**Hand-over after the visit to the teaching-hospital laboratories**

They need an upright bright-field microscope with two eyepieces and a camera port, 40x to 1000x, for routine slides and for teaching. Volume: 3,000 a year.

**Bench.** Each place is 350 mm wide, 500 mm deep and 550 mm high, with the stage anywhere in its travel, camera and mains plug not counted. One person carries the instrument: 8.5 kg at most. People also look in from the far side of the bench without moving the stand.

**Slides.** 76 x 26 x 1 mm, cover glass 0.17 mm, often two side by side. Travel: at least 70 mm across and 40 mm fore and aft.

**Focus.** Slide and objective must part by at least 18 mm for loading. Fine focus must read in steps of 3 µm or less. Focus must hold with a hand (10 N) resting on the stage. Too many slides get broken: after a change, coarse focus should return to the same height and go no further.

**Optics that must fit.** Five objectives ready to hand: RMS thread (20.3 x 0.706 mm), 45 mm from shoulder to specimen, barrels 24 mm across. Eyepieces of 30 mm. Cameras with C-mount or a 23.2 mm plug, recording while the operator still looks in.

**Users.** Seated, eyepieces 25 to 35 degrees above the horizontal. Pupils 54 to 68 mm apart. Correction of 4 dioptres either way between the eyes.

**Light.** Staff set Köhler illumination on every instrument. They stock 12 V, 30 W halogen lamps with G4 pins and will keep them.

**Mains and surroundings.** C14 lead, 100 to 240 V, IEC 61010-1, including no tipping at 10 degrees. Indoors, 5 to 35 °C. Wiped with 70% ethanol; immersion oil gets on the stage. A spill round the light exit must not reach mains parts.

---

### What the hand and the bench ask

The stage, its bracket and the condenser weigh an estimated 19 N. With the 10 N hand, the focus drive holds 29 N. With the stage fully forward, its front edge is 216 mm from the focus ways, so the hand adds 10 x 216 = 2.2 N m.

The fine scale sets the gearing. A pinion of 10 mm pitch diameter lifts 31.4 mm a turn. With 100 divisions of 3 µm, a fine turn may lift only 0.3 mm: at least 105 to 1.

### What moves, and what stands still

| Choice | Alternative at the brief's limits | Why it loses | Taken |
|---|---|---|---|
| Focus | Raise nosepiece and head by 18 mm | Eyepieces and camera move with every focus | Raise the stage |
| Focus ways | Dovetail | 2.2 N m over the bracket's 65 mm is 34 N on each end; at 0.15 friction that is 10 N of stick-slip under a 3 µm step | Crossed rollers, 75 mm long |
| Fine reduction | One gear pair, 105 to 1 | A 12-tooth pinion needs 1,260 teeth: 378 mm at module 0.3 | Three pairs inside the right coarse knob |
| Eye spacing | Eyepieces that slide apart | From 54 to 68 mm each light path grows by 7 mm, more than the dioptre ring's whole 6 mm | Two prism arms on one hinge |

The stand is a C: lamp and supply in the foot, focus ways in the column, nosepiece and head on the arm. The light between objective and the 180 mm tube lens is parallel, and the head turns on a round dovetail.

### Focus that stays put and stops in time

The pairs are 15/68, 12/71 and 12/71, together 159 to 1. A fine turn lifts 31.4 / 159 = 0.20 mm, a division 2 µm.

Two brakes hold the stage. The load puts 29 x 5 = 145 N mm on the pinion.

- **Coarse.** A 50 N wave washer at 21.5 mm radius gives 50 x 0.15 x 21.5 = 161 N mm. Its thrust on the left sleeve adds about 45. A threaded ring adjusts it; with grease, about 240 N mm is estimated in normal use.
- **Fine.** Springs under both fine knobs drag with about 2 N mm. The load needs 145 / 159 = 0.9.

The fine brake is also the overload clutch. It slips at 2 x 159 = 318 N mm on the pinion, or 64 N at the rack. The output wheel's teeth then carry 30 N: 30 / (2.6 x 0.3 x 0.4) = 96 MPa in brass.

Rack posts in a slot end the stroke 20 mm below focus and 1 mm above. On the left, a collar clamps a ring whose pin stops the knob's pin at the chosen height. Fine focus can still climb that last millimetre, so the 40x, 60x and 100x objectives are bought with tips that yield 2 mm.

### Two slides under five objectives

The upper plate runs fore and aft and carries a cross slide. Both knobs hang on one axis at the right. Travel is 80 x 50 mm on 60 degree dovetails with brass gibs; brass strips separate the castings.

Ports on a 22 mm radius stand 2 x 22 x sin 36° = 25.9 mm apart, which leaves 1.9 mm between 24 mm barrels. At 20 mm radius the spacing is 23.5 mm and they collide. The turret axis leans 20 degrees, so that the working objective is upright. A sprung ball finds five seats in a hardened ring.

### Light that can be set, and liquid kept out

The collector and the field lens together image the filament close to the condenser's iris, and the condenser images the field iris on the slide. The condenser drops 26 mm by rack and centres 2 mm each way, with two screws against a sprung pin. If stage and condenser are lowered by more than 27 mm together, the condenser rack's foot lands on the base and the condenser rides up, clear of the field lens.

The lamp draws 30 / 12 = 2.5 A from an isolated 15 V, 3 A supply through a dimmer board. Five vents lie behind the field lens. A bent guard below them leads liquid forward to two drains and shades the supply from the lamp.

### A head for two eyes and a camera

A prism with two reflections turns the light to 30 degrees above the horizontal. A splitter feeds both arms, which swing 31 degrees between stops. At 41 mm radius the eyes stand 82 cos 54.5° = 48 to 82 cos 23.5° = 75 mm apart. A keyed washer between the arms keeps one from dragging the other.

The eyepiece focal length is about 25.3 mm, so 3 mm on the dioptre ring gives 3,000 / 25.3² = 4.7 dioptres. A rod slides a 20/80 splitter into the beam for the camera; the operator keeps the rest.

### How 3,000 a year are made

| Pieces | Material | Process and what it asks |
|---|---|---|
| Stand, head shell and floor, arms, stage plates, condenser carrier | Aluminium A380 | Die casting: 4 mm stand walls, draft, rear and bottom open for cores; seats milled |
| Rear cover, shroud | ABS V0 | Injection moulding: draft, even walls |
| Focus, stage, condenser and dimmer knobs; tension ring, stop collar, field ring | ABS; PA6-GF30 | Injection moulding: cored hubs |
| Condenser body, field housing, camera tube, eyepiece barrels | Aluminium 6061-T6 | Turning: thread reliefs |
| Turret, 4x and 10x barrels | Brass C360, chromed | Turning; turret ports milled and tapped |
| Wheels and racks; focus pinion | Brass C360; stainless 303 | Teeth cut after turning or sawing; first reduction cluster moulded in acetal |
| Stage bracket, prism carriage | Aluminium 6063-T6 | Sawn stock, ways and seats milled |
| Gibs and way strips | Brass C360 | Sawn stock, dimpled for screws |
| Detent ring | Stainless 420 | Laser-cut, hardened, ground |
| Bottom plate, hatch, drip guard | Galvanised steel | Laser-cut; plate and guard bent |

Bought: lenses, prisms, high-power objectives, irises, roller ways, bearings, wave washers and disc springs, ball plungers, rubber feet, supply, potentiometer, lamp and socket, fasteners, and a C14 inlet with fuse and two-pole switch.

### Building from the column outward

1. Focus sleeves, pinion, brake, reduction, stops and knobs go into the stand.
2. The field lens unit goes into the base; head socket, nosepiece and objectives onto the arm.
3. Bracket, stage and condenser are built aside together with the roller ways, whose fixed rails are then screwed to the column. The rack follows from behind.
4. The wired bottom plate closes the foot; feet, lamp hatch and rear cover follow.
5. The head, built aside, drops into its socket and is locked by a thumbscrew. Eyepieces go in last.

### Against the brief

| Target | Verdict |
|---|---|
| 350 x 500 x 550 mm | Met: about 301 mm swept by the stage, 430 deep with arms low and dioptre ring out, 498 high with the camera tube raised |
| 8.5 kg | Met: 7.5 kg |
| View from the far side | Met: the head turns 360 degrees |
| Travel 70 x 40 mm | Met: 80 x 50. With two slides, 4 mm at one end and 1 mm along each outer edge stay out of reach |
| Part by 18 mm | Met: 20 mm |
| 3 µm steps | Met for reading: 0.20 mm a turn over 100 divisions is 2 µm each. A line moulded along each fine knob points at them; on a plain knob there would be no mark to read them by. Real motion to be tested |
| Hold under 10 N | To be tested: 145 N mm against 206 calculated at the coarse brake |
| Return to the same height | To be tested, with a hard turn against the clamped ring |
| 40x to 1000x, five objectives, eyepieces, cameras | Met: 4x to 100x objectives with 9.9x eyepieces, five RMS ports, 45 mm, 30 mm seats, C-mount. Missed for plug-in cameras: they are made for an image 10 mm below the rim of the 23.2 mm seat, and the camera lens puts it about 20 mm above. That lens, now cemented in, must become removable; then their focus is to be tested |
| Recording while looking | Met: 20/80 splitter |
| 25 to 35 degrees; 54 to 68 mm; 4 dioptres | Met: 30 degrees; 48 to 75 mm; 4.7 |
| Köhler; G4 lamp | Met from 10x up: two irises, centring condenser, G4 socket. Open at 4x: the rim of the field stays dim until the condenser gets a front lens that swings out, which isn't in the model yet |
| C14, 100 to 240 V | Met: C14 inlet, and a supply rated for 100 to 240 V |
| IEC 61010-1, heat at 35 °C, stiff grease at 5 °C, spills | To be tested |
| No tipping at 10 degrees | To be tested. With the centre of mass 70 mm behind the optical axis, it may lie 52 / tan 10° = 295 mm high. A head turned sideways lowers that limit, so it must be tested that way too |
| Ethanol and oil | To be tested, above all on the ABS |

Trade-offs I accept:

- The 16 mm prisms limit the field number to 18, where wide-field heads give 22.
- Raising the stage takes about 340 N mm, or 13 N at the knob's rim. That is heavy. Easing the tension ring helps, at the cost of holding force, and may go only as far as the stage still holds under the 10 N hand.

design.py (build123d, millimetres) builds the pieces and their assembly, and ends with product, the parts list, where each made piece names the folder of its shop programs. Its other words: bodies: what moves as one, the first standing still; joins: how the copies of a body hold; joints: a tree, each at 0 in the pose drawn; stops: copies that meet at the end of a range; loops: pins that close a linkage; couples: gears, screws, belts and cables; followers: pushed along until they touch; springs: their two ends; order: each copy with the way it comes from, and how far; show: about six seconds of the product at work; pushed: stays until it is moved on; carries: the load of its use; yearly: how many are made in a year; spec: the ratings, loads, sizes and flows of such a product; harnesses: wires and cables with their ends, holds and runs, cut to length. Part 1 of 4:

FILE: design.py
"""Trinocular laboratory microscope. The optical axis is z; the user sits at -y."""
from functools import cache
from math import acos, asin, cos, degrees, pi, radians, sin, tan

from build123d import *


PLAY = 0.04  # running fits, off the shaft
FILM = 0.005  # of grease, a side, on a way whose gib is set
GIB_W, GIB_GAP, GIB_DEEP, GIB_SCREW_DEEP, DIMPLE, DIMPLE_TOUCH = 2.5, 0.2, 6.3, 3, 0.5, 0.78
PRESS = 0.03  # metal in metal
PIN_PRESS = 0.02  # dowel in a reamed hole
KNURL_PRESS = 0.08  # knurl in metal
CEMENT, LENS_FIT = 0.1, 0.02  # round a lens; round the lens of an objective
SQUEEZE = 0.3  # a wave washer is drawn so much higher than its room, whatever its free height
STRETCH = 0.98  # a rubber ring is so much smaller than its seat
FLANK = tan(radians(30))
PITCH = {2: 0.4, 2.5: 0.45, 3: 0.5, 4: 0.7, 5: 0.8}
UP, DOWN, RIGHT, LEFT, REAR, FRONT = (0, 0, 1), (0, 0, -1), (1, 0, 0), (-1, 0, 0), (0, 1, 0), (0, -1, 0)
SIDES = (-1, 1)
ON_BASE = (Align.CENTER, Align.CENTER, Align.MIN)

# Stand
FOOT_H, BASE_TOP, ARM_TOP, ARM_FRONT, ARM_ROOF = 8, 80, 295, -34, 286
STAND_WALL, COVER_WALL, PANEL_STEP = 4, 2.5, 1.5
STAND_ROWS = [  # z; y where the flare starts; y and flare at the crease; y and flare at the seam; y of the cover's back
    (0, 160, 215, 48, 236, 48.5, 241), (40, 180, 220, 44.5, 238, 45, 245), (80, 189, 220, 39.5, 236, 40, 246),
    (120, 186, 213, 32, 231, 32.5, 244), (160, 174, 194, 22, 222, 23, 238), (200, 151, 161, 10, 206, 12.5, 227),
    (240, 112, 120, 1.5, 185, 3.5, 211), (280, 100, 120, 0.2, 156, 0.3, 189), (320, 90, 110, 0.2, 120, 0.3, 162)]
NOSE_CURVE, NOSE_AXIS = [(-66, 7), (-59, 47), (-39, 82)], 110
THROAT_HALF, THROAT_FOOT, THROAT_Y, BEVEL_HALF, BEVEL_Y = 28, 74, 117, 49, 136
CHANNEL_HALF, CHANNEL_END = 37.5, 62  # the arm is open below, round the nosepiece
POCKET_HALF, POCKET_BACK, POCKET_TOP = 27, 125.5, 182
VENT_PITCH, VENT_Y, VENT_L, VENT_W = 10, 56, 32, 3
FEET = [(s * x, y) for x, y in ((28, -54), (84, 220)) for s in SIDES]
PLATE_SCREWS = [(s * 35.5, 35) for s in SIDES]
COVER_SCREWS = [(s * x, y, z) for x, y, z in ((82, 234, 40), (46, 202, 200)) for s in SIDES]
DIMMER = Plane((63, 200.5, 122.5), x_dir=(6, 5, 0), z_dir=(5, -6, 0))
DIMMER_SEAT, DIMMER_BACK = -1, -5

# Focus drive: z runs outward from the seat on either side of the stand
FOCUS_X, FOCUS_Y, FOCUS_Z = 45.5, 141, 64
FOCUS = {s: Plane((s * FOCUS_X, FOCUS_Y, FOCUS_Z), x_dir=FRONT, z_dir=(s, 0, 0)).location for s in SIDES}
LIFT = (-20, 1)
MODULE, PINION_TEETH, Y_TEETH = 0.5, 20, 28  # all racks
PINION_R, Y_PINION_R = MODULE * PINION_TEETH / 2, MODULE * Y_TEETH / 2
FINE_MODULE, SHIFT = 0.3, 0.3
SUN, FIRST_WHEEL, SMALL, LARGE = 15, 68, 12, 71  # 159 to 1: 0.2 a turn, 0.002 a tick
RACK_PINION, X_PINION, Y_PINION = (MODULE, PINION_TEETH, -5, 5), (MODULE, PINION_TEETH, 0, 3), (MODULE, Y_TEETH, 0, 4.2)
SUN_PINION, OUTPUT_WHEEL, WHEEL_Z = (FINE_MODULE, SUN, 0, 5, SHIFT), (FINE_MODULE, LARGE, 0, 2.6, -SHIFT), 13.7
SECOND_PINION, SECOND_WHEEL = (FINE_MODULE, SMALL, -6.8, -4.1, SHIFT), (FINE_MODULE, LARGE, 0.4, 2.8, -SHIFT)
CLUSTER_R, CLUSTER_ANGLES = FINE_MODULE * (SMALL + LARGE) / 2, (240, 180)
SLEEVE_D, SLEEVE_END, SLEEVE_SCREW_R, SEAT_D = 16, 13.5, 14.5, 40
PINION_SHAFT_D, COARSE_SHAFT_D, FINE_SHAFT_D, HEX = 8.5, 5, 2.5, 7.2
COARSE_END_D, FINE_END_D, SLEEVE_FLATS = 4.7, 2.2, 14  # stepped ends, so that their knurls pass the bores
RING_FACE, HUB_BACK, HUB_FACE, HUB_D, KNOB_FACE, KNOB_D = 9, 16.5, 20.5, 47.3, 37, 52
FRICTION_T, FOCUS_WASHER_H, FINE_BACK, FINE_ROOF = 0.8, 2.2, KNOB_FACE + 0.3, 53.3
KNOB_SCREW_R, KNOB_SCREW_ANGLES, STOP_R, COLLAR_GAP = 11, (-42, 30, 102), 17, 0.3
RAIL_W, RAIL_H, RAIL_L, RAIL_Z, RAIL_SEAT = 8.3, 8, 75, 141.5, 124.5  # crossed-roller ways of size 3, 18 x 8
FIXED_RAIL_X, MOVING_RAIL_X, RAIL_SCREWS = 20.5, 10.8, (-25, 0, 25)
FIXED_RAIL_Z = RAIL_Z + sum(LIFT) / 2  # the rails are level at half the stroke
RAIL_SIDE, RIB_HALF, RIB_H = FIXED_RAIL_X + RAIL_W / 2, MOVING_RAIL_X - RAIL_W / 2, 4  # shoulders that the rails are pressed against
STOP_COIL = {"r": 12, "wire": 0.6, "pitch": 0.65, "turns": 4, "z": 12.4, "leg": 3}
RACK_BACK, RACK_POSTS, POST_D, SLOT_W = 130, (125, 145), 8, 10

# Stage: z = 0 on its top face
STAGE_Z, STAGE_T, WAY_Z, LOWER_TOP, LOWER_Z = 189, 17, -9, -10, -19
STAGE = Pos(0, 0, STAGE_Z)
STAGE_FRONT, STAGE_REAR, STAGE_TAIL, WAY_HALF = -61, 82, 99, 58.5
LOWER_HALF = WAY_HALF - GIB_W - (WAY_Z - LOWER_TOP) * FLANK
X_TRAVEL, Y_TRAVEL = (-40, 40), (-35, 15)
CROSS_Y, CROSS_HALF, CROSS_DEEP, CROSS_EDGE, CROSS_ENDS = 68, 7, 6.5, 9, (-68, 120)
CONTROL_X, CONTROL_Y = 78, CROSS_Y - CROSS_EDGE + MODULE - PINION_R
CONTROL = STAGE * Pos(CONTROL_X, CONTROL_Y, -STAGE_T)
BARREL_END, POST_END, X_KNOB_TOP, CONTROL_POST_D = -101, -105.4, -106, 7.94  # 5/16 inch tube
Y_RACK_X, Y_RACK_T, Y_RACK_SCREWS = CONTROL_X - Y_PINION_R, 3, [(46, -5), (46, 65)]
VERNIER_AT, Y_STOP, X_STOP = (68.5, -10), (-46, 0), (0, CROSS_Y)
HOLDER_Z, HOLDER_T, HOLDER_SCREWS = 0.2, 3, [(-45, CROSS_Y), (21, CROSS_Y)]
SLIDE_X, SLIDE_Y, REBATE_X, REBATE_Y = 32, 36, -62, 46  # the slide's corner; the objectives swing over the rebate
PIVOT_X, PIVOT_Y, FINGER_T, FINGER_HEEL, FINGER_SWING, EAR_END = -77, 38, 1, 9, 31, -64.5
PIVOT, CAP_RIM, CAP_ROOF, PIVOT_TOP = STAGE * Pos(PIVOT_X, PIVOT_Y), 5.4, 5.7, 7  # the cap slopes under the swing of the objectives
FINGER_COIL = {"r": 4.5, "wire": 0.7, "pitch": 0.75, "turns": 2, "z": 3.6, "leg": 1.5}
TICK_W, TICK_DEEP = 0.24, 0.12

# Bracket and condenser
BRACKET_Z, BRACKET_FRONT, BRACKET_BACK, BRACKET_HALF = 105, 66, 116, 22
BRACKET_TOP = STAGE_Z + LOWER_Z
STAGE_SCREWS = [(s * 17, y) for y in (78, 92) for s in SIDES]
GROOVE_HALF, GROOVE_DEEP, STRIP_T, STRIP_HALF = 9, 6.7, 6.5, 11.5
CONDENSER_DROP, CONDENSER_PINION_Z = 26, 135  # right down, the condenser lifts out under the stage
CONDENSER_PINION_Y = BRACKET_FRONT + STRIP_T - MODULE + PINION_R
CONDENSER_DRIVE = Plane((0, CONDENSER_PINION_Y, CONDENSER_PINION_Z), x_dir=FRONT, z_dir=LEFT).location
CARRIER_Z, CARRIER_H, CENTRING_Z, CENTRING_ANGLES, LEG_T, LEG_SCREWS = 122, 10, 6.5, (210, 330), 5, (30, 40)
SEAT_TOUCH, PLUNGER_L, PLUNGER_END = 24.33, 16, 60.5  # tips meet the centring ring at this radius; it moves 2 each way
CARRIER = Pos(0, 0, CARRIER_Z)
CONDENSER, FIELD = Pos(0, 0, 135.5), Pos(0, 0, 81)  # z = 0 on the floor of each neck
APERTURE_Z, CONDENSER_LENS_Z, CONDENSER_H = 30.4, 42.5, 53  # the iris hangs with its leaves in the lenses' focal plane
FIELD_LENS_D, FIELD_LENS_Z, FILTER_D = 40, 5.8, 45
NECK_D, NECK_H, IRIS_D, IRIS_H, IRIS_PIN_Z, IRIS_SWING, IRIS_SLOT = 50, 9, 40, 5, 3.5, 45, 2.2
IRIS_CHORD = IRIS_D / 2 * cos(radians(IRIS_SWING) + asin(2 / IRIS_D))
FIELD_SEAT, FIELD_SCREW_R, THIRDS = 73, 29.5, (90, 210, 330)

# Nosepiece: z = 0 on the mount's face, up along the turret's axis
PARFOCAL, SPECIMEN_Z, RMS, RMS_PITCH, RMS_L = 45, STAGE_Z + 1.2, 20.3, 0.706, 4.8  # RMS objective thread
TILT, PORTS, PORT_R, PORT_STOCK, APEX, TURRET_GAP, DETENT_R = 20, 5, 22, 1.4, 47, 0.3, 27
PORT_REACH = PORT_R / sin(radians(TILT))
NOSE = Pos(0, 0, SPECIMEN_Z + PARFOCAL + PORT_REACH) * Rot(TILT, 0, 0) * Pos(0, 0, -APEX)
PORT = [Rot(0, 0, -k * 360 / PORTS) * Pos(0, 0, APEX) * Rot(-TILT, 0, 0) * Pos(0, 0, -PORT_REACH) for k in range(PORTS)]  # 60x, 40x, 10x, 4x, 100x
OBJECTIVE = [NOSE * port for port in PORT]
OBJECTIVE_D, CELL_SEAT, CELL_TOP, CELL_TRAVEL = 24, -40, -19, 2
SPRUNG, WORKING = {"60x": 0, "40x": 1, "100x": 4}, {"60x": 0.3, "40x": 0.6, "100x": 0.2}  # ports; working distances
BEARING_Z, DISC_H, DETENT_RING_D, DETENT_RING_RIM, DETENT_RING_T = (-5, -13.6), 0.6, 48, 68, 1.5
MOUNT_TOP, MOUNT_SCREW_R = 280, 16

# Head: z = 0 on the socket
HEAD_Z, SOCKET_D, SOCKET_FLANGE, SOCKET_T, SOCKET_SCREW_R, LOCK_Z = 296, 51, 67, 3, 29, -6.5
HEAD = Pos(0, 0, HEAD_Z)
HEAD_HALF, HEAD_FRONT, HEAD_REAR, HEAD_TOP, HEAD_WALL, FLOOR_T = 44, -54, 61, 72, 3, 4.5
FLOOR_SCREWS = [(s * 36, y) for y in (-38, 44) for s in SIDES]
CHEEK_X, GUIDE_Y, GUIDE_Z, SPLITTER_TRAVEL = 35.5, 16, 8.5, 22
CARRIAGE_Y, CLICK_AT = (-28, 21), (-SPLITTER_TRAVEL / 2, -23.5)
ROD_Y, ROD_Z = 5, 24
CAMERA = HEAD * Pos(0, 0, HEAD_TOP)
CAMERA_SCREW_Z, CAMERA_SCREW_ANGLE = 114, 30
CAMERA_LENS_Z = 15  # carries the image out to 17.5 over the C-mount

# Binocular: z = 0 on the head's sloping face, out along the hinge
INCLINE, ARM_R, ARM_DROP, ARM_SWING = 30, 41, 34, (-10.5, 20.5)  # eyes 68 apart as drawn, 75 to 48
SLOPE = Pos(0, -36.5, 46.5) * Rot(90 - INCLINE, 0, 0)
BINO = HEAD * SLOPE
BEAM = 20  # of the inclining prism, whose two reflections turn the light onto the hinge's axis
PRISM_Z = SLOPE.position.Z + (SLOPE.position.Y + BEAM / 2) * tan(radians(INCLINE))
ARM = {s: BINO * Rot(0, 0, -s * ARM_DROP) for s in SIDES}
ARM_BACK, ARM_SPLIT, ARM_FACE, KNUCKLE_FACE, HINGE_D = 4, 37, 68, 70, 26
PRISM, HUB_PRISM_END, PRISM_SEAT, WINDOW_CHORD, ARM_STOP_R = 16, 28, {-1: 24, 1: 57}, 5.5, 27
ARM_MIDDLE, ARM_HEEL, ARM_SCREWS = ARM_DROP + sum(ARM_SWING) / 2, 37, [(31.5, -14), (31.5, 14)]
KNUCKLE_END = {s: ARM_SPLIT + s * FRICTION_T / 2 for s in SIDES}
HINGE_FLAT, HINGE_PIN, ARM_STOCK, LEDGE_END = 12.1, (0, -17.5, 0), 0.4, 32
TUBE_SEAT_D, TUBE_FLANGE, TUBE_SCREW_R, ARM_BORE = 40, 4, 12, 19
EYE = {s: ARM[s] * Pos(s * ARM_R, 0, ARM_FACE) for s in SIDES}
EYE_SEAT, EYEPIECE_D, DIOPTRE_TRAVEL, DIOPTRE_PITCH = 36, 30, 3, 2  # 30 mm eyepiece standard
FIELD_NUMBER, IMAGE_Z = 18, -10  # as much as the 16 mm prisms pass; wide-field heads give 22

# Chassis and electrics
SHEET, CHASSIS_REAR, LAMP_TAB_Y, LAMP_Z, INLET_Z, G4_PIN = 1.5, 235, 24, 32, 31, 0.75
CHASSIS_TOP = FOOT_H + SHEET
HATCH_SCREWS = [(s * 28, 0) for s in SIDES]
SUPPLY_Y, SUPPLY_SCREWS = 84.5, [(0, -28), (0, 28)]
GUARD_T, GUARD_FOOT, GUARD_Y, GUARD_EAVE, GUARD_ROOF, GUARD_SLOPE = 1, 28, 40.5, 50, 39, 15
GUARD_HALF, GUARD_NECK, GUARD_SHOULDER = 32, 23, 30
GUARD_SCREWS, DRAINS = [(s * 17, 34) for s in SIDES], [(s * 6, 34) for s in SIDES]
BOARD_Y, BOARD_W, BOARD_L, STANDOFF = 172, 64, 36, 6
BOARD_SCREWS = [(s * 28, t * 14) for s in SIDES for t in SIDES]
EARTH_AT, STAND_EARTH, TIES = (-42, 212), (-20, POCKET_BACK + STAND_WALL, 92), [(34, 60), (34, 120)]
INLET = Plane((0, CHASSIS_REAR, INLET_Z), x_dir=UP, z_dir=REAR).location
LAMP = Plane((0, LAMP_TAB_Y - SHEET, LAMP_Z), x_dir=RIGHT, z_dir=FRONT).location

# Two-pole switch in the mains inlet: z = 0 on the rocker's pivot, drawn off
ROCKER_AT, ROCKER_TILT, ROCKER_W, ROCKER_HEEL, ROCKER_DEEP = Pos(0, 14, 2), 9, 12.6, 8.2, 3
WELL_L, WELL_W, TRUNNION_D, TRUNNION_L = 19.2, 13, 1.2, 15
POLES, CHAMBER_W, FULCRUM_DEEP, CRADLE_H = [Pos(0, s * 3.5) for s in SIDES], 5, 15, 2
BLADE_TILT, BLADE_T, BLADE_H, BLADE_TROUGH, BLADE_WAIST, CONTACT_X, CONTACT_D, CONTACT_H = 13, 0.6, 5.5, 6.4, 2.6, 7, 2, 0.5
SWITCH_SLEEVE_D, SWITCH_SLEEVE_L, SWITCH_BORE, SWITCH_PLUNGER_L, SWITCH_TIP_R, SWITCH_STROKE = 4.4, 12, 2.8, 8, 0.8, 0.7
SWITCH_REACH = (FULCRUM_DEEP * cos(radians(BLADE_TILT)) - BLADE_T - SWITCH_TIP_R) / cos(radians(ROCKER_TILT + BLADE_TILT))
SWITCH_SPRING_L = SWITCH_REACH - SWITCH_PLUNGER_L


# ---------------------------------------------------------------- features

def polar(r, angle, z=0):
    return Vector(r * cos(radians(angle)), r * sin(radians(angle)), z)


def aim(at, way):
    return Plane(at, z_dir=way).location


def spot(frame, *at):
    return (frame * Pos(*at)).position


def way(frame, direction=UP):
    return spot(frame, *direction) - frame.position


def contour(z, *steps):
    """(r, z) corners from z upward. A step is (diameter, up to z) or (diameter, tapering to, up to z)."""
    points = []
    for *d, top in steps:
        points += [(d[0] / 2, z), (d[-1] / 2, top)]
        z = top
    return list(dict.fromkeys(points))


def turned(outside, bore=None, edge=0.3):
    """Revolves an outside and a bore about z, and breaks the square outer corners."""
    outer = contour(*outside)
    ring = [Vector(p) for p in outer + contour(*(bore or (outside[0], (0, outer[-1][1]))))[::-1]]
    corners = []
    for a, b, c in zip(ring[-1:] + ring, ring, ring[1:] + ring[:1]):
        seat = b in ring[len(outer) + 1:-1]
        come, go = (b - a).normalized(), (c - b).normalized()
        size = round(min(edge, (b - a).length / 3, (c - b).length / 3), 2)
        corners += [b - come * size, b + go * size] if size and b.X and not seat and come.cross(go).Z > 0.999 else [b]
    revolve(Plane.XZ * Face(Wire.make_polygon(corners)), Axis.Z)


def hole(at, along, d, depth, **finish):
    return {"at": tuple(at), "along": tuple(along), "d": d, "depth": depth, **finish}


def tapped(at, along, size, length, pitch=None):
    pitch = pitch or PITCH[size]
    return hole(at, along, round(size - pitch, 1), length + 2 * pitch, tap=size, tap_depth=length, pitch=pitch)


def reamed(at, along, d, depth):
    return hole(at, along, round(d - 0.2, 1), depth, ream=d)


def dimple(at, along):
    """The tip of a gib screw centres in the drill's point."""
    return hole(at, along, 3.2, DIMPLE, point=0.96)


def drill(holes):
    cutters = []
    for h in holes:
        d = h.get("ream", h["d"])
        steps = [(h["tap"], h["tap_depth"])] if "tap" in h else [(h["countersink"] + 2, d, (h["countersink"] - d) / 2)] if "countersink" in h else []
        section = Wire.make_polygon([(0, -1), *contour(-1, *steps, (d, h["depth"])), (0, h["depth"] + h.get("point", 0))])
        cutters.append(aim(h["at"], h["along"]) * Solid.revolve(Plane.XZ * Face(section), 360, Axis.Z))
    add(cutters, mode=Mode.SUBTRACT)


def block(x, y, z, mode=Mode.ADD):
    with Locations((sum(x) / 2, sum(y) / 2, sum(z) / 2)):
        Box(abs(x[1] - x[0]), abs(y[1] - y[0]), abs(z[1] - z[0]), mode=mode)


def drafted(plane, x, y, height, r, draft=2, mode=Mode.ADD):
    """A boss or pocket with round corners that narrows as it leaves the plane."""
    lean = abs(height) * tan(radians(draft))
    middle = plane.location * Pos(sum(x) / 2, sum(y) / 2)
    faces = []
    for z, less in ((0, 0), (height, lean)):
        with BuildSketch() as outline:
            RectangleRounded(abs(x[1] - x[0]) - 2 * less, abs(y[1] - y[0]) - 2 * less, r - less)
        faces.append(middle * Pos(0, 0, z) * outline.face())
    loft(faces, ruled=True, mode=mode)


def flutes(count, d, foot, top):
    """Round grip grooves from (r, z) to (r, z)."""
    run = Vector(top[0] - foot[0], 0, top[1] - foot[1])
    groove = Solid.make_cylinder(d / 2, run.length, Plane((foot[0], 0, foot[1]), z_dir=run))
    add([groove.rotate(Axis.Z, (k + 0.5) * 360 / count) for k in range(count)], mode=Mode.SUBTRACT)


def rule(start, step, count, stroke):
    """The ticks of a straight scale; every fifth is half as long again."""
    return [(Vector(start) + Vector(step) * k, Vector(start) + Vector(step) * k + Vector(stroke) * (1 if k % 5 else 1.5)) for k in range(count)]


def engrave(ticks, width=TICK_W, depth=TICK_DEEP):
    with Locations(*[Plane((a + b) / 2, x_dir=b - a, z_dir=(b - a).cross(Vector(UP)).cross(b - a)) for a, b in ticks]) as places:
        cuts = [place * Pos(-(b - a).length / 2, -width / 2, -depth) * Solid.make_box((b - a).length, width, 2 * depth) for place, (a, b) in zip(places.locations, ticks)]
    add(cuts, mode=Mode.SUBTRACT)


def engrave_round(r, angles, z0, z1):
    with Locations(*[polar(r + 0.5 - TICK_DEEP, a, z0) for a in angles]):
        Cylinder(0.5, z1 - z0, align=ON_BASE, mode=Mode.SUBTRACT)


def gear(module, teeth, z0, z1, shift=0, phase=0):
    """Involute teeth, 20 degrees; one tooth points at phase."""
    angle, pitch_r = radians(20), module * teeth / 2
    base, root, tip = pitch_r * cos(angle), pitch_r + (shift - 1.25) * module, pitch_r + (shift + 1) * module
    start = max(base, root)

    def flank(r, k, side):
        roll = acos(min(1, base / r))
        half = (pi / 2 + 2 * shift * tan(angle) - 0.1) / teeth + tan(angle) - angle - tan(roll) + roll
        return polar(r, phase + 360 * k / teeth + side * degrees(half), z0)

    edges = []
    for k in range(teeth):
        for s in SIDES:
            edges.append(Edge.make_three_point_arc(*(flank(r, k, s) for r in (start, (start + tip) / 2, tip))))
            if root < base:
                edges.append(Edge.make_line(flank(root, k, s), flank(base, k, s)))
        edges += [Edge.make_line(flank(tip, k, -1), flank(tip, k, 1)), Edge.make_line(flank(root, k, 1), flank(root, k + 1, -1))]
    extrude(Face(Wire(edges)), z1 - z0, dir=UP)


def rack(centre, along, up, gaps):
    """Tooth gaps, counted along the pitch line from centre."""
    plane = Plane(centre, x_dir=along, z_dir=Vector(along).cross(Vector(up)))
    gap = Face(Wire.make_polygon([(s * (pi / 4 + h * tan(radians(20))) * MODULE, h * MODULE, -20) for s, h in ((-1, -1.25), (1, -1.25), (1, 1.2), (-1, 1.2))]))
    add([plane.location * Pos(k * pi * MODULE, 0) * Solid.extrude(gap, (0, 0, 40)) for k in gaps], mode=Mode.SUBTRACT)


def coil_tips(r, pitch, turns, z, leg, **_):
    return Vector(r, 1, z - leg), Vector(r, -1, z + turns * pitch + leg)


def torsion_spring(r, wire, pitch, turns, z, leg):
    """A left-hand coil, drawn as the room that it takes, with a leg along z at each end."""
    top = z + turns * pitch
    with BuildPart() as spring:
        turned((z - wire / 2, (2 * r + wire, top + wire / 2)), (z - wire / 2, (2 * r - wire, top + wire / 2)), 0)
        with Locations((r, 1, z - leg / 2), (r, -1, top + leg / 2)):
            Cylinder(wire / 2, leg)
    return spring.part


GIB_PLAN = [(deep * FLANK + wide, deep) for deep, wide in ((0.1, 0), (0.1, GIB_W - GIB_GAP), (GIB_DEEP, GIB_W - GIB_GAP), (GIB_DEEP, 0))]


def gib_dimples(pitch):
    return [dimple((GIB_SCREW_DEEP * FLANK + GIB_W - GIB_GAP, GIB_SCREW_DEEP, (k - 1.5) * pitch), LEFT) for k in range(4)]


def gib(length, dimples):
    """x runs away from the slide, y down into the groove, z along it."""
    with BuildPart() as strip:
        with BuildSketch():
            Polygon(*GIB_PLAN, align=None)
        extrude(amount=length / 2, both=True)
        drill(dimples)
    return strip.part


def gib_seats(frame, dimples):
    """Where each screw's tip lies; z runs out along the screw."""
    return [frame * aim(h["at"], -Vector(h["along"])) * Pos(0, 0, -DIMPLE_TOUCH) for h in dimples]


def gib_taps(seats, length):
    return [tapped(spot(seat, 0, 0, length), way(seat, DOWN), 3, length + 0.5) for seat in seats]


# ---------------------------------------------------------------- stand

def side_x(y, z):
    """The stand's flat side leans in upward and forward."""
    return 46 + 0.01 * y - 0.019 * z


def mirrored(half, z=0):
    return Face(Wire.make_polygon([(x, y, z) for x, y in half] + [(-x, y, z) for x, y in half[::-1]]))


def before_seam(top=400, bottom=-100):
    """All that lies in front of the seam between stand and cover."""
    seam = [(row[4], row[0]) for row in STAND_ROWS]
    with BuildPart() as space:
        with BuildSketch(Plane.YZ):
            with BuildLine():
                Spline(*seam)
                Polyline(seam[-1], (seam[-1][0], top), (-200, top), (-200, bottom), (seam[0][0], bottom), seam[0])
            make_face()
        extrude(amount=200, both=True)
    return space.part


def throat(wall):
    """The opening of the C, bevelled toward both sides."""
    with BuildPart() as opening:
        for x in (-BEVEL_HALF, -THROAT_HALF, THROAT_HALF, BEVEL_HALF):
            bevel = abs(x) == BEVEL_HALF
            back, floor, roof = (BEVEL_Y if bevel else THROAT_Y) + wall, BASE_TOP - wall - 2 * bevel, 252 + wall + bevel
            with BuildSketch(Plane.YZ.offset(x)):
                with BuildLine():
                    Polyline((64, roof), (23, roof + 7), (-90, roof + 48), (-90, floor - 1.6), (THROAT_FOOT, floor))
                    bend = TangentArc((THROAT_FOOT, floor), (back, floor + back - THROAT_FOOT), tangent=(1, 0.01))
                    Line(bend @ 1, (back, 195 - 16 * bevel))
                    TangentArc((back, 195 - 16 * bevel), (64, roof), tangent=(0, 1))
                make_face()
        loft(ruled=True)
    return opening.part


@cache
def stand_form(wall=0):
    """The stand's outside or, with a wall, the room in it; both run on past the seam."""
    sections = []
    for z, start, crease, flare, seam, full, _ in STAND_ROWS:
        plan = [(-80, 0), (start, 0), (crease, flare), (seam + 15, full + 15 * (full - flare) / (seam - crease))]
        sections.append(mirrored([(side_x(y, z) + out - wall, y + wall / 2) for y, out in plan], z))
    front, bottom = (CHANNEL_END + wall, 0) if wall else (ARM_FRONT, FOOT_H)
    with BuildPart() as form:
        loft(sections)
        with BuildSketch(Plane.YZ):
            Polygon((-90, bottom), (270, bottom), (270, ARM_TOP + 1.2 - wall), (front, ARM_TOP - 1.8 - wall * 0.75), (front, 150), (-90, 150), align=None)
        extrude(amount=120, both=True, mode=Mode.INTERSECT)
        add(throat(wall), mode=Mode.SUBTRACT)
        with BuildSketch(Plane.YZ) as nose:
            with BuildLine():
                curve = ThreePointArc(*[(y + wall * (1 + z / 300), z) for y, z in NOSE_CURVE])
                Polyline(curve @ 1, (-120, 90), (-120, -1), ((curve @ 0).X, -1), curve @ 0)
            make_face()
        form.pending_faces.clear(), form.pending_face_planes.clear()
        upright = Axis((0, NOSE_AXIS, 0), UP)
        revolve(nose.sketch.rotate(upright, -30), upright, 60, mode=Mode.SUBTRACT)
    return form.part


PRELOAD_HOLES = [tapped((x, RAIL_SEAT - RAIL_H / 2, FIXED_RAIL_Z + z), LEFT, 3, x - RAIL_SIDE) for x, z in zip((41, 33.5, 33), RAIL_SCREWS)]
STAND_HOLES = [
    *PRELOAD_HOLES,
    *[tapped((x, y, CHASSIS_TOP), UP, 3, 7) for x, y in FEET + PLATE_SCREWS],
    *[tapped(at, FRONT, 3, 8) for at in COVER_SCREWS],
    *[tapped((s * FOCUS_X, FOCUS_Y, FOCUS_Z + t * SLEEVE_SCREW_R), (-s, 0, 0), 3, 8) for s in SIDES for t in SIDES],
    *[hole((s * FIXED_RAIL_X, POCKET_BACK + STAND_WALL, FIXED_RAIL_Z + z), FRONT, 4.5, 7) for s in SIDES for z in RAIL_SCREWS],
    *[tapped(polar(FIELD_SCREW_R, a, FIELD_SEAT), UP, 3, 8) for a in THIRDS],
    *[tapped(polar(SOCKET_SCREW_R, a, HEAD_Z - SOCKET_T), DOWN, 3, 9) for a in THIRDS],
    reamed(FOCUS[1].position, LEFT, SLEEVE_D, 2 * FOCUS_X + 2), hole((41, 0, HEAD_Z + LOCK_Z), LEFT, 4.3, 17),
    hole(spot(DIMMER.location, 0, 0, DIMMER_SEAT), -DIMMER.z_dir, 7.3, 6), tapped(STAND_EARTH, FRONT, 4, 6)]
RACK_SLOT = (RACK_POSTS[0] + LIFT[0] + (SLOT_W - POST_D) / 2, RACK_POSTS[1] + LIFT[1] - (SLOT_W - POST_D) / 2)  # its ends stop the focus


def vents():
    with BuildPart() as slots:
        for k in range(-2, 3):
            drafted(Plane.XY.offset(BASE_TOP - 6), (k * VENT_PITCH - VENT_W / 2, k * VENT_PITCH + VENT_W / 2), (VENT_Y - VENT_L / 2, VENT_Y + VENT_L / 2), 7, 1.4, 3)
    return slots.part


@cache
def stand_casting():
    with BuildPart() as room:
        add(stand_form(STAND_WALL))
        with BuildSketch(Plane.XZ.offset(-POCKET_BACK - STAND_WALL)):  # behind the focus pocket
            with Locations((0, BASE_TOP - 1)):
                Rectangle(2 * POCKET_HALF + 6, POCKET_TOP - BASE_TOP + 4, align=(Align.CENTER, Align.MIN))
        extrude(amount=50, taper=-2, mode=Mode.SUBTRACT)
        with Locations((0, 0, FIELD_SEAT - 0.5)):
            Cone(34, 34.5, 5, align=ON_BASE, mode=Mode.SUBTRACT)
        for x, y in FEET[:2]:
            drafted(Plane.XY.offset(CHASSIS_TOP), (x - 3.5, x + 3.5), (y - 15, y + 3.5), 70, 3, -1, Mode.SUBTRACT)
        for s, (x, y) in zip(SIDES, PLATE_SCREWS):
            drafted(Plane.XY.offset(CHASSIS_TOP), (x - s * 3.2, x + s * 15), (y - 3.2, y + 3.2), 70, 3, -0.7, Mode.SUBTRACT)
        for s, (x, y) in zip(SIDES, FEET[2:]):
            block((x - s * 5, x + s * 20), (y - 30, y + 6), (CHASSIS_TOP, CHASSIS_TOP + 6), Mode.SUBTRACT)
            for z in (FOCUS_Z - SLEEVE_SCREW_R, FOCUS_Z + SLEEVE_SCREW_R):
                drafted(Plane.XZ.offset(-FOCUS_Y - 4), (s * 40, s * 48), (z - 3.3, z + 3.3), FOCUS_Y + 4 - THROAT_FOOT, 1.5, -0.6, Mode.SUBTRACT)
        for s, (x, y, z) in zip(SIDES * 2, COVER_SCREWS):
            drafted(Plane.XZ.offset(-y), (x - s * 3.5, x + s * 20), (z - 3.5, z + 3.5), 60, 3, -0.8, Mode.SUBTRACT)
    with BuildPart() as stand:
        add(stand_form())
        for s in SIDES:  # the band round the throat lies below the side panels
            a, b, c = (Vector(s * (side_x(y, z) - PANEL_STEP), y, z) for y, z in ((0, 0), (s, 0), (0, 1)))
            split(bisect_by=Plane(a, z_dir=(b - a).cross(c - a)), keep=Keep.BOTTOM)
        fillet(stand.edges().filter_by(lambda e: e.center().Y < -45 and 20 < e.center().Z < 70), 8)
        fillet(stand.edges().filter_by(lambda e: e.center().Y < 60 and 70 < e.center().Z < BASE_TOP), 3.5)
        with BuildSketch(Plane.YZ, mode=Mode.PRIVATE) as band:
            with BuildLine():
                rim = FilletPolyline((-35, 0), (-33, 47), (124, 49), (137, 205), (100, 215), radius=34)
                Polyline(rim @ 1, (-90, 220), (-90, 0), rim @ 0)
            make_face()
        add(stand_form() - extrude(band.sketch, 60, both=True, mode=Mode.PRIVATE))
        add(room.part, mode=Mode.SUBTRACT)
        add(before_seam(), mode=Mode.INTERSECT)
        with BuildSketch(Plane.XZ.offset(-POCKET_BACK)):  # pocket for the focus ways
            with Locations((0, BASE_TOP + 2)):
                RectangleRounded(2 * POCKET_HALF - 1, POCKET_TOP - BASE_TOP - 2, 2, align=(Align.CENTER, Align.MIN))
        extrude(amount=50, taper=-1, mode=Mode.SUBTRACT)
        for s in SIDES:
            drafted(Plane.XZ.offset(-POCKET_BACK), (s * FIXED_RAIL_X - 4.3, s * FIXED_RAIL_X + 4.3), (FIXED_RAIL_Z - 35, FIXED_RAIL_Z + 35), 2, 4, 5)
        drafted(Plane.XZ.offset(-POCKET_BACK), (-POCKET_HALF - 1, 0.7 - RAIL_SIDE), (FIXED_RAIL_Z - 32, FIXED_RAIL_Z + 32), RIB_H + 2, 1, 3)
        with BuildSketch(Plane.XZ.offset(-POCKET_BACK - STAND_WALL)):
            SlotCenterPoint((0, sum(RACK_SLOT) / 2), (0, RACK_SLOT[1]), SLOT_W)
        extrude(amount=STAND_WALL + 1, taper=-2, mode=Mode.SUBTRACT)
        drafted(Plane.XZ.offset(-ARM_FRONT), (-CHANNEL_HALF, CHANNEL_HALF), (230, ARM_ROOF), ARM_FRONT - CHANNEL_END, 2, 0.6, Mode.SUBTRACT)
        block((-50, 50), (ARM_FRONT, ARM_FRONT + 2), (230, ARM_ROOF), Mode.SUBTRACT)
        with BuildSketch(DIMMER.offset(DIMMER_BACK)):
            Circle(10)
        extrude(amount=3, dir=FRONT)
        with BuildSketch(DIMMER.offset(DIMMER_SEAT)):
            Circle(8)
        extrude(amount=3, dir=FRONT, mode=Mode.SUBTRACT)
    return stand.part


def make_stand():
    with BuildPart() as stand:
        add(stand_casting())
        add(vents(), mode=Mode.SUBTRACT)
        with Locations(*FOCUS.values()):
            Cylinder(SEAT_D / 2, 3, align=ON_BASE, mode=Mode.SUBTRACT)
        with Locations((0, 0, HEAD_Z - SOCKET_T)):
            Cylinder(SOCKET_FLANGE / 2 + 1.5, 3, align=ON_BASE, mode=Mode.SUBTRACT)
            Cylinder(SOCKET_D / 2, 20, mode=Mode.SUBTRACT)
        with Locations((0, 0, FIELD_SEAT - 1)):
            Cylinder(34.5, 1, align=ON_BASE, mode=Mode.SUBTRACT)
            Cylinder(NECK_D / 2 + 0.1, 10, align=ON_BASE, mode=Mode.SUBTRACT)
        block((-RAIL_SIDE, 25), (RAIL_SEAT - RAIL_H, RAIL_SEAT), (FIXED_RAIL_Z - 36, FIXED_RAIL_Z + 36), Mode.SUBTRACT)
        drill(STAND_HOLES)
    return stand.part


@cache
def cover_form(wall=0):
    sections = []
    for z, _, _, _, seam, full, back in STAND_ROWS:
        half = side_x(seam, z) + full - wall
        sections.append(mirrored([(half + 0.3, seam - 15), (half - 0.02 * (back - seam), back - wall * (1 + z / 2000))], z))
    with BuildPart() as form:
        loft(sections)
        with BuildSketch(Plane.YZ):
            Polygon((100, FOOT_H - wall), (260, FOOT_H - wall), (260, ARM_TOP - 2.4 - wall), (100, ARM_TOP + 0.8 - wall), align=None)
        extrude(amount=120, both=True, mode=Mode.INTERSECT)
    return form.part


def inlet_window():
    with BuildPart() as window:  # round the mains inlet
        drafted(Plane.XZ.offset(-CHASSIS_REAR), (-27, 27), (INLET_Z - 16.5, INLET_Z + 16.5), -15, 3)
    return window.part


def make_rear_cover():
    with BuildPart() as room:
        add(cover_form(COVER_WALL))
        with Locations(*[aim(at, REAR) for at in COVER_SCREWS]):
            Cone(4.8, 5.4, 35, align=ON_BASE, mode=Mode.SUBTRACT)
    with BuildPart() as cover:
        add(cover_form())
        add(before_seam(), mode=Mode.SUBTRACT)
        with Locations(*[aim(at, REAR) for at in COVER_SCREWS]):
            Cylinder(6, 7.5, align=ON_BASE)
        add(room.part, mode=Mode.SUBTRACT)
        with Locations(*[aim((x, y + COVER_WALL, z), REAR) for x, y, z in COVER_SCREWS]):
            Cone(3.2, 3.8, 35, align=ON_BASE, mode=Mode.SUBTRACT)
        drill([hole(at, REAR, 3.4, 4) for at in COVER_SCREWS])
        add(inlet_window(), mode=Mode.SUBTRACT)
    return cover.part


CHASSIS_PLAN = [(31, -58.5), (37.5, -52), (42.5, 169), (90.5, 222), (90.5, 238.5), (36, 238.5), (36, 230)]  # right half
INLET_FLANGE, LAMP_TAB, HATCH = (34, 52), (11, 43), (21, -22)  # half width, and top or front
CHASSIS_HOLES = [*[(at, 3.4) for at in FEET + PLATE_SCREWS], *[((x, SUPPLY_Y + y), 3.4) for x, y in SUPPLY_SCREWS],
                 *[((x, BOARD_Y + y), 4.2) for x, y in BOARD_SCREWS], *[(at, 4.2) for at in HATCH_SCREWS], (EARTH_AT, 4.3),
                 *[((x + s * 2.5, y), 3) for x, y in TIES for s in SIDES], *[(at, 3.4) for at in GUARD_SCREWS], *[(at, 4.2) for at in DRAINS]]
LAMP_HOLES = [(-8, 2.8), (0, 9), (8, 2.8)]
INLET_CUT = (47.5, 27.5)  # C14 inlet with switch and fuse


def make_bottom_plate():
    with BuildPart() as plate:
        extrude(mirrored(CHASSIS_PLAN, FOOT_H), SHEET, dir=UP)
        block((-HATCH[0], HATCH[0]), (HATCH[1], LAMP_TAB_Y + 2 * SHEET), (0, 20), Mode.SUBTRACT)
        for (half, top), root, upright in ((INLET_FLANGE, CHASSIS_REAR - 8, CHASSIS_REAR), (LAMP_TAB, LAMP_TAB_Y + 6, LAMP_TAB_Y)):
            with BuildSketch(Plane.YZ):
                with BuildLine():
                    FilletPolyline((root, FOOT_H + SHEET / 2), (upright - SHEET / 2, FOOT_H + SHEET / 2), (upright - SHEET / 2, top), radius=1.5 * SHEET)
                trace(line_width=SHEET)
            extrude(amount=half, both=True)
        with Locations(INLET):
            Box(INLET_CUT[1], INLET_CUT[0], 6, mode=Mode.SUBTRACT)
        drill([hole((x, y, FOOT_H), UP, d, 2) for (x, y), d in CHASSIS_HOLES] + [hole(spot(LAMP, x, 0, 0), REAR, d, 2) for x, d in LAMP_HOLES])
    return plate.part


def make_lamp_hatch():
    with BuildPart() as hatch:
        with BuildSketch():
            RectangleRounded(66, 62, 4)
            with GridLocations(7, 0, 5, 1):
                SlotOverall(34, 3, rotation=90, mode=Mode.SUBTRACT)  # air inlet
            with Locations(*HATCH_SCREWS):
                Circle(1.7, mode=Mode.SUBTRACT)
        extrude(amount=SHEET)
    return hatch.part


def make_drip_guard():
    """Leads what runs in at the vents forward to two drains, and shades the supply from the lamp"""
    floor, roof = CHASSIS_TOP + GUARD_T / 2, polar(GUARD_ROOF, GUARD_SLOPE)
    with BuildPart() as guard:
        with BuildSketch(Plane.YZ):
            with BuildLine():
                FilletPolyline((GUARD_FOOT, floor), (GUARD_Y, floor), (GUARD_Y, GUARD_EAVE), (GUARD_Y + roof.X, GUARD_EAVE + roof.Y), radius=1.5 * GUARD_T)
            trace(line_width=GUARD_T)
        extrude(amount=GUARD_HALF, both=True)
        for s in SIDES:
            block((s * GUARD_NECK, s * GUARD_HALF), (0, SUPPLY_Y), (0, GUARD_SHOULDER), Mode.SUBTRACT)
        drill([hole((*at, CHASSIS_TOP), UP, 4.2, 2) for at in GUARD_SCREWS + DRAINS])
    return guard.part


def make_dimmer_board():
    with BuildPart() as board:
        with BuildSketch():
            Rectangle(BOARD_W, BOARD_L)
            with Locations(*BOARD_SCREWS):
                Circle(1.6, mode=Mode.SUBTRACT)
        extrude(amount=1.6)
    return board.part


def make_dimmer_knob():
    with BuildPart() as knob:
        turned((2, (19, 17, 16), (17, 15, 17)), (2, (15.4, 13.6, 15), (0, 17)), 0)
        turned((5, (9, 9.4, 15)), edge=0)
        with BuildSketch(Plane.XY.offset(5)):  # 6 mm D shaft
            Circle(3.06)
            with Locations((0, 4.56)):
                Rectangle(8, 6, mode=Mode.SUBTRACT)
        extrude(amount=10, taper=0.55, mode=Mode.SUBTRACT)
        flutes(18, 1.6, (10, 0.5), (8.9, 17))
    return knob.part


# ---------------------------------------------------------------- focus drive

SLEEVE_HOLES = [hole((0, s * SLEEVE_SCREW_R, 3), DOWN, 3.4, 4, countersink=6.8) for s in SIDES]
KNOB_TAPS = [tapped(polar(KNOB_SCREW_R, a, HUB_FACE), DOWN, 2.5, 5) for a in KNOB_SCREW_ANGLES]
GEAR_CARRIER_HOLES = KNOB_TAPS + [reamed(polar(CLUSTER_R, a, HUB_FACE), DOWN, d, 5) for a, d in zip(CLUSTER_ANGLES, (2.5, 3))]
STOP_SPRING = Rot(0, 0, 250)
STOP_TIPS = [spot(STOP_SPRING, tip) for tip in coil_tips(**STOP_COIL)]
STOP_HUB_HOLES = KNOB_TAPS + [reamed(polar(STOP_R, 180, HUB_FACE), DOWN, 3 - PIN_PRESS, 5), hole((STOP_TIPS[1].X, STOP_TIPS[1].Y, HUB_FACE), DOWN, 0.8, 5)]
FINE_KNOB_HOLES = [reamed((0, 0, FINE_BACK), UP, FINE_END_D - PRESS, 11)]
STOP_ANGLE = 180 + degrees(2 * asin(1.5 / STOP_R))  # pin against pin: the stop is set at focus
STOP_RING_HOLES = [reamed(polar(STOP_R, STOP_ANGLE, 2), DOWN, 3 - PIN_PRESS, 3), hole((STOP_TIPS[0].X, STOP_TIPS[0].Y, 2), DOWN, 0.8, 3)]
FOCUS_RACK = ((0, 0, 0), UP, REAR, range(-4, 18))
FOCUS_RACK_SIZE = ((-4, 4), (RACK_BACK - FOCUS_Y + PINION_R, MODULE), (-8, 87))
FOCUS_RACK_HOLES = [hole((0, MODULE, z - FOCUS_Z), FRONT, 3.2, 8) for z in RACK_POSTS]


def make_focus_sleeve():
    with BuildPart() as sleeve:
        turned((-10, (SLEEVE_D - PLAY, 0), (38, 3), (18.4, 4.6), (20, RING_FACE - 0.4), (SLEEVE_D, 11), (15.2, 12.1), (SLEEVE_D, SLEEVE_END)), (-10, (PINION_SHAFT_D, SLEEVE_END)))
        for s in SIDES:
            block((-10, 10), (s * SLEEVE_FLATS / 2, s * 10), (RING_FACE - 0.3, SLEEVE_END), Mode.SUBTRACT)
        drill(SLEEVE_HOLES)
    return sleeve.part


def make_friction_plate():
    """Keyed to the sleeve, so that the knob can't drag the tension ring round."""
    with BuildPart() as plate:
        with BuildSketch() as bore:
            Circle(SLEEVE_D / 2 + 0.15)
            Rectangle(20, SLEEVE_FLATS + 0.3, mode=Mode.INTERSECT)
        Cylinder(HUB_D / 2, FRICTION_T, align=ON_BASE)
        extrude(bore.sketch, FRICTION_T, mode=Mode.SUBTRACT)
    return plate.part


def make_focus_pinion():
    """z = 0 in the middle of the stand."""
    with BuildPart() as shaft:
        turned((0.1 - FOCUS_X - SLEEVE_END, (PINION_SHAFT_D - PLAY, FOCUS_X + HUB_BACK - 0.1)), edge=0)
        gear(*RACK_PINION)
        Cylinder((COARSE_SHAFT_D + 0.1) / 2, 200, mode=Mode.SUBTRACT)
        with BuildSketch(Plane.XY.offset(FOCUS_X + WHEEL_Z)):
            Circle(6)
            RegularPolygon(HEX / 2, 6, major_radius=False, mode=Mode.SUBTRACT)
        extrude(amount=4, mode=Mode.SUBTRACT)
    return shaft.part


def make_output_wheel():
    with BuildPart() as wheel:
        gear(*OUTPUT_WHEEL)
        with BuildSketch():
            RegularPolygon((HEX + PLAY) / 2, 6, major_radius=False)
        extrude(amount=3, mode=Mode.SUBTRACT)
    return wheel.part


def make_sun_pinion():
    with BuildPart() as sun:
        gear(*SUN_PINION)
        Cylinder((FINE_SHAFT_D - PRESS) / 2, 10, mode=Mode.SUBTRACT)
    return sun.part


def make_first_cluster():
    with BuildPart() as cluster:
        turned((-3, (2.4, 8.5)), edge=0)
        gear(FINE_MODULE, SMALL, 0.1, 3.5, SHIFT, CLUSTER_ANGLES[0] - 120)
        gear(FINE_MODULE, FIRST_WHEEL, 3.5, 5.5, -SHIFT, CLUSTER_ANGLES[0] + 180 + 180 / FIRST_WHEEL)
    return cluster.part


def make_second_pinion():
    with BuildPart() as pinion:
        turned((SECOND_PINION[3], (3 - PLAY, 0.1), (2.7 + PIN_PRESS, 3), (2.4, 8.5)), edge=0)
        gear(*SECOND_PINION)
    return pinion.part


def make_second_wheel():
    with BuildPart() as wheel:
        turned((0.1, (7, SECOND_WHEEL[2])), edge=0)
        gear(*SECOND_WHEEL)
        Cylinder(2.7 / 2, 10, mode=Mode.SUBTRACT)
    return wheel.part


def make_coarse_shaft():
    with BuildPart() as shaft:
        turned((-FOCUS_X - 26, (COARSE_END_D, -FOCUS_X - SLEEVE_END), (COARSE_SHAFT_D, FOCUS_X + HUB_FACE)), (-FOCUS_X - 26, (FINE_SHAFT_D + 0.1, FOCUS_X + HUB_FACE)), 0)
    return shaft.part


def make_fine_shaft():
    with BuildPart() as shaft:
        turned((-FOCUS_X - 47, (FINE_END_D, -FOCUS_X - FINE_BACK), (FINE_SHAFT_D, FOCUS_X + FINE_BACK), (FINE_END_D, FOCUS_X + 47)), edge=0)
    return shaft.part


def make_gear_carrier():
    rim = RING_FACE + FRICTION_T + FOCUS_WASHER_H
    with BuildPart() as carrier:
        turned((rim, (HUB_D, HUB_FACE)), (rim, (39, HUB_BACK), (COARSE_SHAFT_D - PRESS, HUB_FACE)))
        drill(GEAR_CARRIER_HOLES)
    return carrier.part


def make_stop_hub():
    with BuildPart() as hub:
        turned((SLEEVE_END, (SLEEVE_D, HUB_BACK), (HUB_D, HUB_FACE), (14, 26)), (SLEEVE_END, (COARSE_END_D - PRESS, 26)))
        drill(STOP_HUB_HOLES)
    return hub.part


def make_stop_ring():
    with BuildPart() as ring:
        turned((0, (43, 2)), (0, (SLEEVE_D + 0.2, 2)), 0)
        drill(STOP_RING_HOLES)
    return ring.part


def make_stop_spring():
    """Holds the ring's pin against the hub's, so that the ring follows the knob until the collar clamps it."""
    return torsion_spring(**STOP_COIL)


def make_tension_ring():
    with BuildPart() as ring:
        turned((1.6, (KNOB_D + 0.6, KNOB_D + 0.3, RING_FACE)), (1.6, (48.4, 48, 6.5), (22, RING_FACE)), 0)
        turned((3 + COLLAR_GAP, (24.6, 25, RING_FACE)), (3 + COLLAR_GAP, (20, RING_FACE)), 0)
    return ring.part


def make_stop_collar():
    with BuildPart() as collar:
        add(make_tension_ring())
        drafted(Plane.XY.offset(1.6), (25, 42), (-3.5, 3.5), RING_FACE - 1.6, 1, 1)
        drafted(Plane.XY.offset(1.6), (27, 40), (-1.4, 1.4), 5, 1, 2, Mode.SUBTRACT)
    return collar.part


def make_coarse_knob():
    with BuildPart() as knob:
        turned((10, (KNOB_D, 51, 34), (51, 49, 35), (49, 35, 38)), (10, (47.8, 47.2, 32.5), (47.2, 35, 35), (3, KNOB_FACE), (33.6, 34, 38)), 0)
        with Locations(*[polar(KNOB_SCREW_R, a, HUB_FACE) for a in KNOB_SCREW_ANGLES]):
            Cone(2.8, 3, 15, align=ON_BASE)
            Cone(1.55, 1.38, 17, align=ON_BASE, mode=Mode.SUBTRACT)
        with Locations(*[polar(CLUSTER_R, a, HUB_FACE + 5.7) for a in CLUSTER_ANGLES]):  # outer bearings of the clusters
            Cone(2.2, 2.35, 9.5, align=ON_BASE)
            Cylinder(1.28, 3, align=ON_BASE, mode=Mode.SUBTRACT)
        flutes(16, 5, (28.6, 13), (27.2, 36))
        engrave([(polar(r, k * 3.6, 35 + (24.5 - r) * 3 / 7), polar(24.3, k * 3.6, 35.1)) for k in range(100) for r in [22.3 if k % 5 else 21]], 0.45, 0.15)
    return knob.part


def fine_knob_moulding():
    with BuildPart() as knob:
        turned((FINE_BACK, (32.5, 29, 53), (29, 25, 55.5)), (FINE_BACK, (28.5, 25, FINE_ROOF), (0, 55.5)), 0)
        fillet(knob.edges().filter_by(GeomType.CIRCLE).group_by(Axis.Z)[-1], 2)
        turned((FINE_BACK, (5.4, 5.8, FINE_ROOF)), (FINE_BACK, (1.9, 1.6, FINE_ROOF)), 0)
        engrave([(polar(16.28, 0, KNOB_FACE), polar(14.44, 0, 53.5))], 0.45, 0.15)  # index line for the coarse knob's scale; open at both ends, so that the mould draws off
    return knob.part


def make_fine_knob():
    with BuildPart() as knob:
        add(fine_knob_moulding())
        drill(FINE_KNOB_HOLES)
    return knob.part


def make_fine_spring():
    """The two drag with 2 N mm: that holds the loaded stage twice over, and slips at a third of what the teeth bear."""
    with BuildPart() as spring:
        turned((0, (7.5, FINE_ROOF - KNOB_FACE)), (0, (6.5, FINE_ROOF - KNOB_FACE)), 0)
    return spring.part


def make_focus_rack():
    with BuildPart() as bar:
        block(*FOCUS_RACK_SIZE)
        rack(*FOCUS_RACK)
        drill(FOCUS_RACK_HOLES)
    return bar.part


def make_rack_post():
    with BuildPart() as post:
        turned((0, (POST_D, RACK_BACK - BRACKET_BACK)), (0, (3.2, RACK_BACK - BRACKET_BACK)), 0)
    return post.part


# ---------------------------------------------------------------- bracket, condenser and field lens

BRACKET_PLAN = [(BRACKET_HALF, BRACKET_FRONT), (BRACKET_HALF, 104), (25, 107), (25, BRACKET_BACK), (RIB_HALF, BRACKET_BACK), (RIB_HALF, BRACKET_BACK + RIB_H)]  # right half
BRACKET_VOID = [(12, 86), (12, 98), (17, 101), (17, 107)]
CONDENSER_GIB, CONDENSER_GIB_L, CONDENSER_DIMPLES = Pos(GROOVE_HALF - GIB_W, BRACKET_FRONT, (BRACKET_Z + BRACKET_TOP) / 2), 64, gib_dimples(18)
CONDENSER_GIB_SEATS = gib_seats(CONDENSER_GIB, CONDENSER_DIMPLES)

BRACKET_HOLES = [
    *gib_taps(CONDENSER_GIB_SEATS, 12.3),
    *[tapped((x, y, BRACKET_TOP), DOWN, 4, 9) for x, y in STAGE_SCREWS],
    *[tapped((s * MOVING_RAIL_X, BRACKET_BACK, RAIL_Z + z), FRONT, 3, 10) for s in SIDES for z in RAIL_SCREWS],
    *[tapped((0, BRACKET_BACK, z), FRONT, 3, 10) for z in RACK_POSTS],
    tapped((0, BRACKET_FRONT + 9.6, BRACKET_Z), UP, 4, 9),
    reamed((BRACKET_HALF, CONDENSER_PINION_Y, CONDENSER_PINION_Z), LEFT, 12, 2 * BRACKET_HALF + 2)]
STRIP_EDGE = [(GROOVE_HALF - FILM, 0), (STRIP_HALF, (STRIP_HALF - GROOVE_HALF + FILM) / FLANK), (STRIP_HALF, STRIP_T)]
STRIP_PLAN = [(x - GIB_W, y) for x, y in STRIP_EDGE] + [(-x, y) for x, y in STRIP_EDGE[::-1]]
STRIP_ENDS = (-15, BRACKET_TOP - CARRIER_Z)  # if the stage comes down on a lowered condenser, this foot lands and it rides up, clear of the field lens
STRIP_STOP, STRIP_RELIEF = BRACKET_Z + CONDENSER_DROP - CARRIER_Z, 1.3  # the stop screw's head runs in the relief
STRIP_RACK = ((0, STRIP_T - MODULE, CONDENSER_PINION_Z - CARRIER_Z), UP, REAR, range(-1, 20))
STRIP_HOLES = [tapped((0, 0, z), REAR, 3, 8) for z in LEG_SCREWS]
CARRIER_HOLES = [reamed((0, BRACKET_FRONT, CENTRING_Z), FRONT, 4, 40), tapped((0, BRACKET_FRONT, CENTRING_Z), FRONT, 5, 7),
                 *[tapped(polar(41, a, CENTRING_Z), polar(-1, a), 4, 14) for a in CENTRING_ANGLES],
                 *[hole((0, BRACKET_FRONT, z), FRONT, 3.4, 7) for z in LEG_SCREWS]]
CONDENSER_KNOB_HOLES, GRIP_HOLES = [reamed((0, 0, 0), UP, 6 - 2 * PRESS, 11.2)], [reamed((0, 0, 30), UP, 4 - 2 * PRESS, 13)]
SEAT_HOLES = [tapped((24.5, 0, CENTRING_Z), LEFT, 4, 8)]
IRIS_RING_HOLES = [hole((0, 37, IRIS_PIN_Z), FRONT, 4.2, 6), hole((0, 28, IRIS_PIN_Z), FRONT, 2.1, 4)]
APERTURE_SCALE = (31, range(-130, -49, 4), 10, 13.5)
APERTURE_LOCK, FIELD_LOCK = tapped((0, 23, APERTURE_Z - 1), FRONT, 2, 4), tapped((0, -NECK_D / 2, 1), REAR, 2, 6)  # set screws on the irises' rims


def make_stage_bracket():
    with BuildPart() as bracket:
        extrude(mirrored(BRACKET_PLAN, BRACKET_Z), BRACKET_TOP - BRACKET_Z, dir=UP)
        groove = [(GROOVE_HALF, BRACKET_FRONT), (GROOVE_HALF + GROOVE_DEEP * FLANK, BRACKET_FRONT + GROOVE_DEEP)]
        extrude([mirrored(BRACKET_VOID), mirrored(groove)], BRACKET_TOP, dir=UP, mode=Mode.SUBTRACT)
        drill(BRACKET_HOLES + [hole((0, BRACKET_BACK + RIB_H, z), FRONT, POST_D + PLAY, RIB_H) for z in RACK_POSTS])
    return bracket.part


def make_condenser_gib():
    return gib(CONDENSER_GIB_L, CONDENSER_DIMPLES)
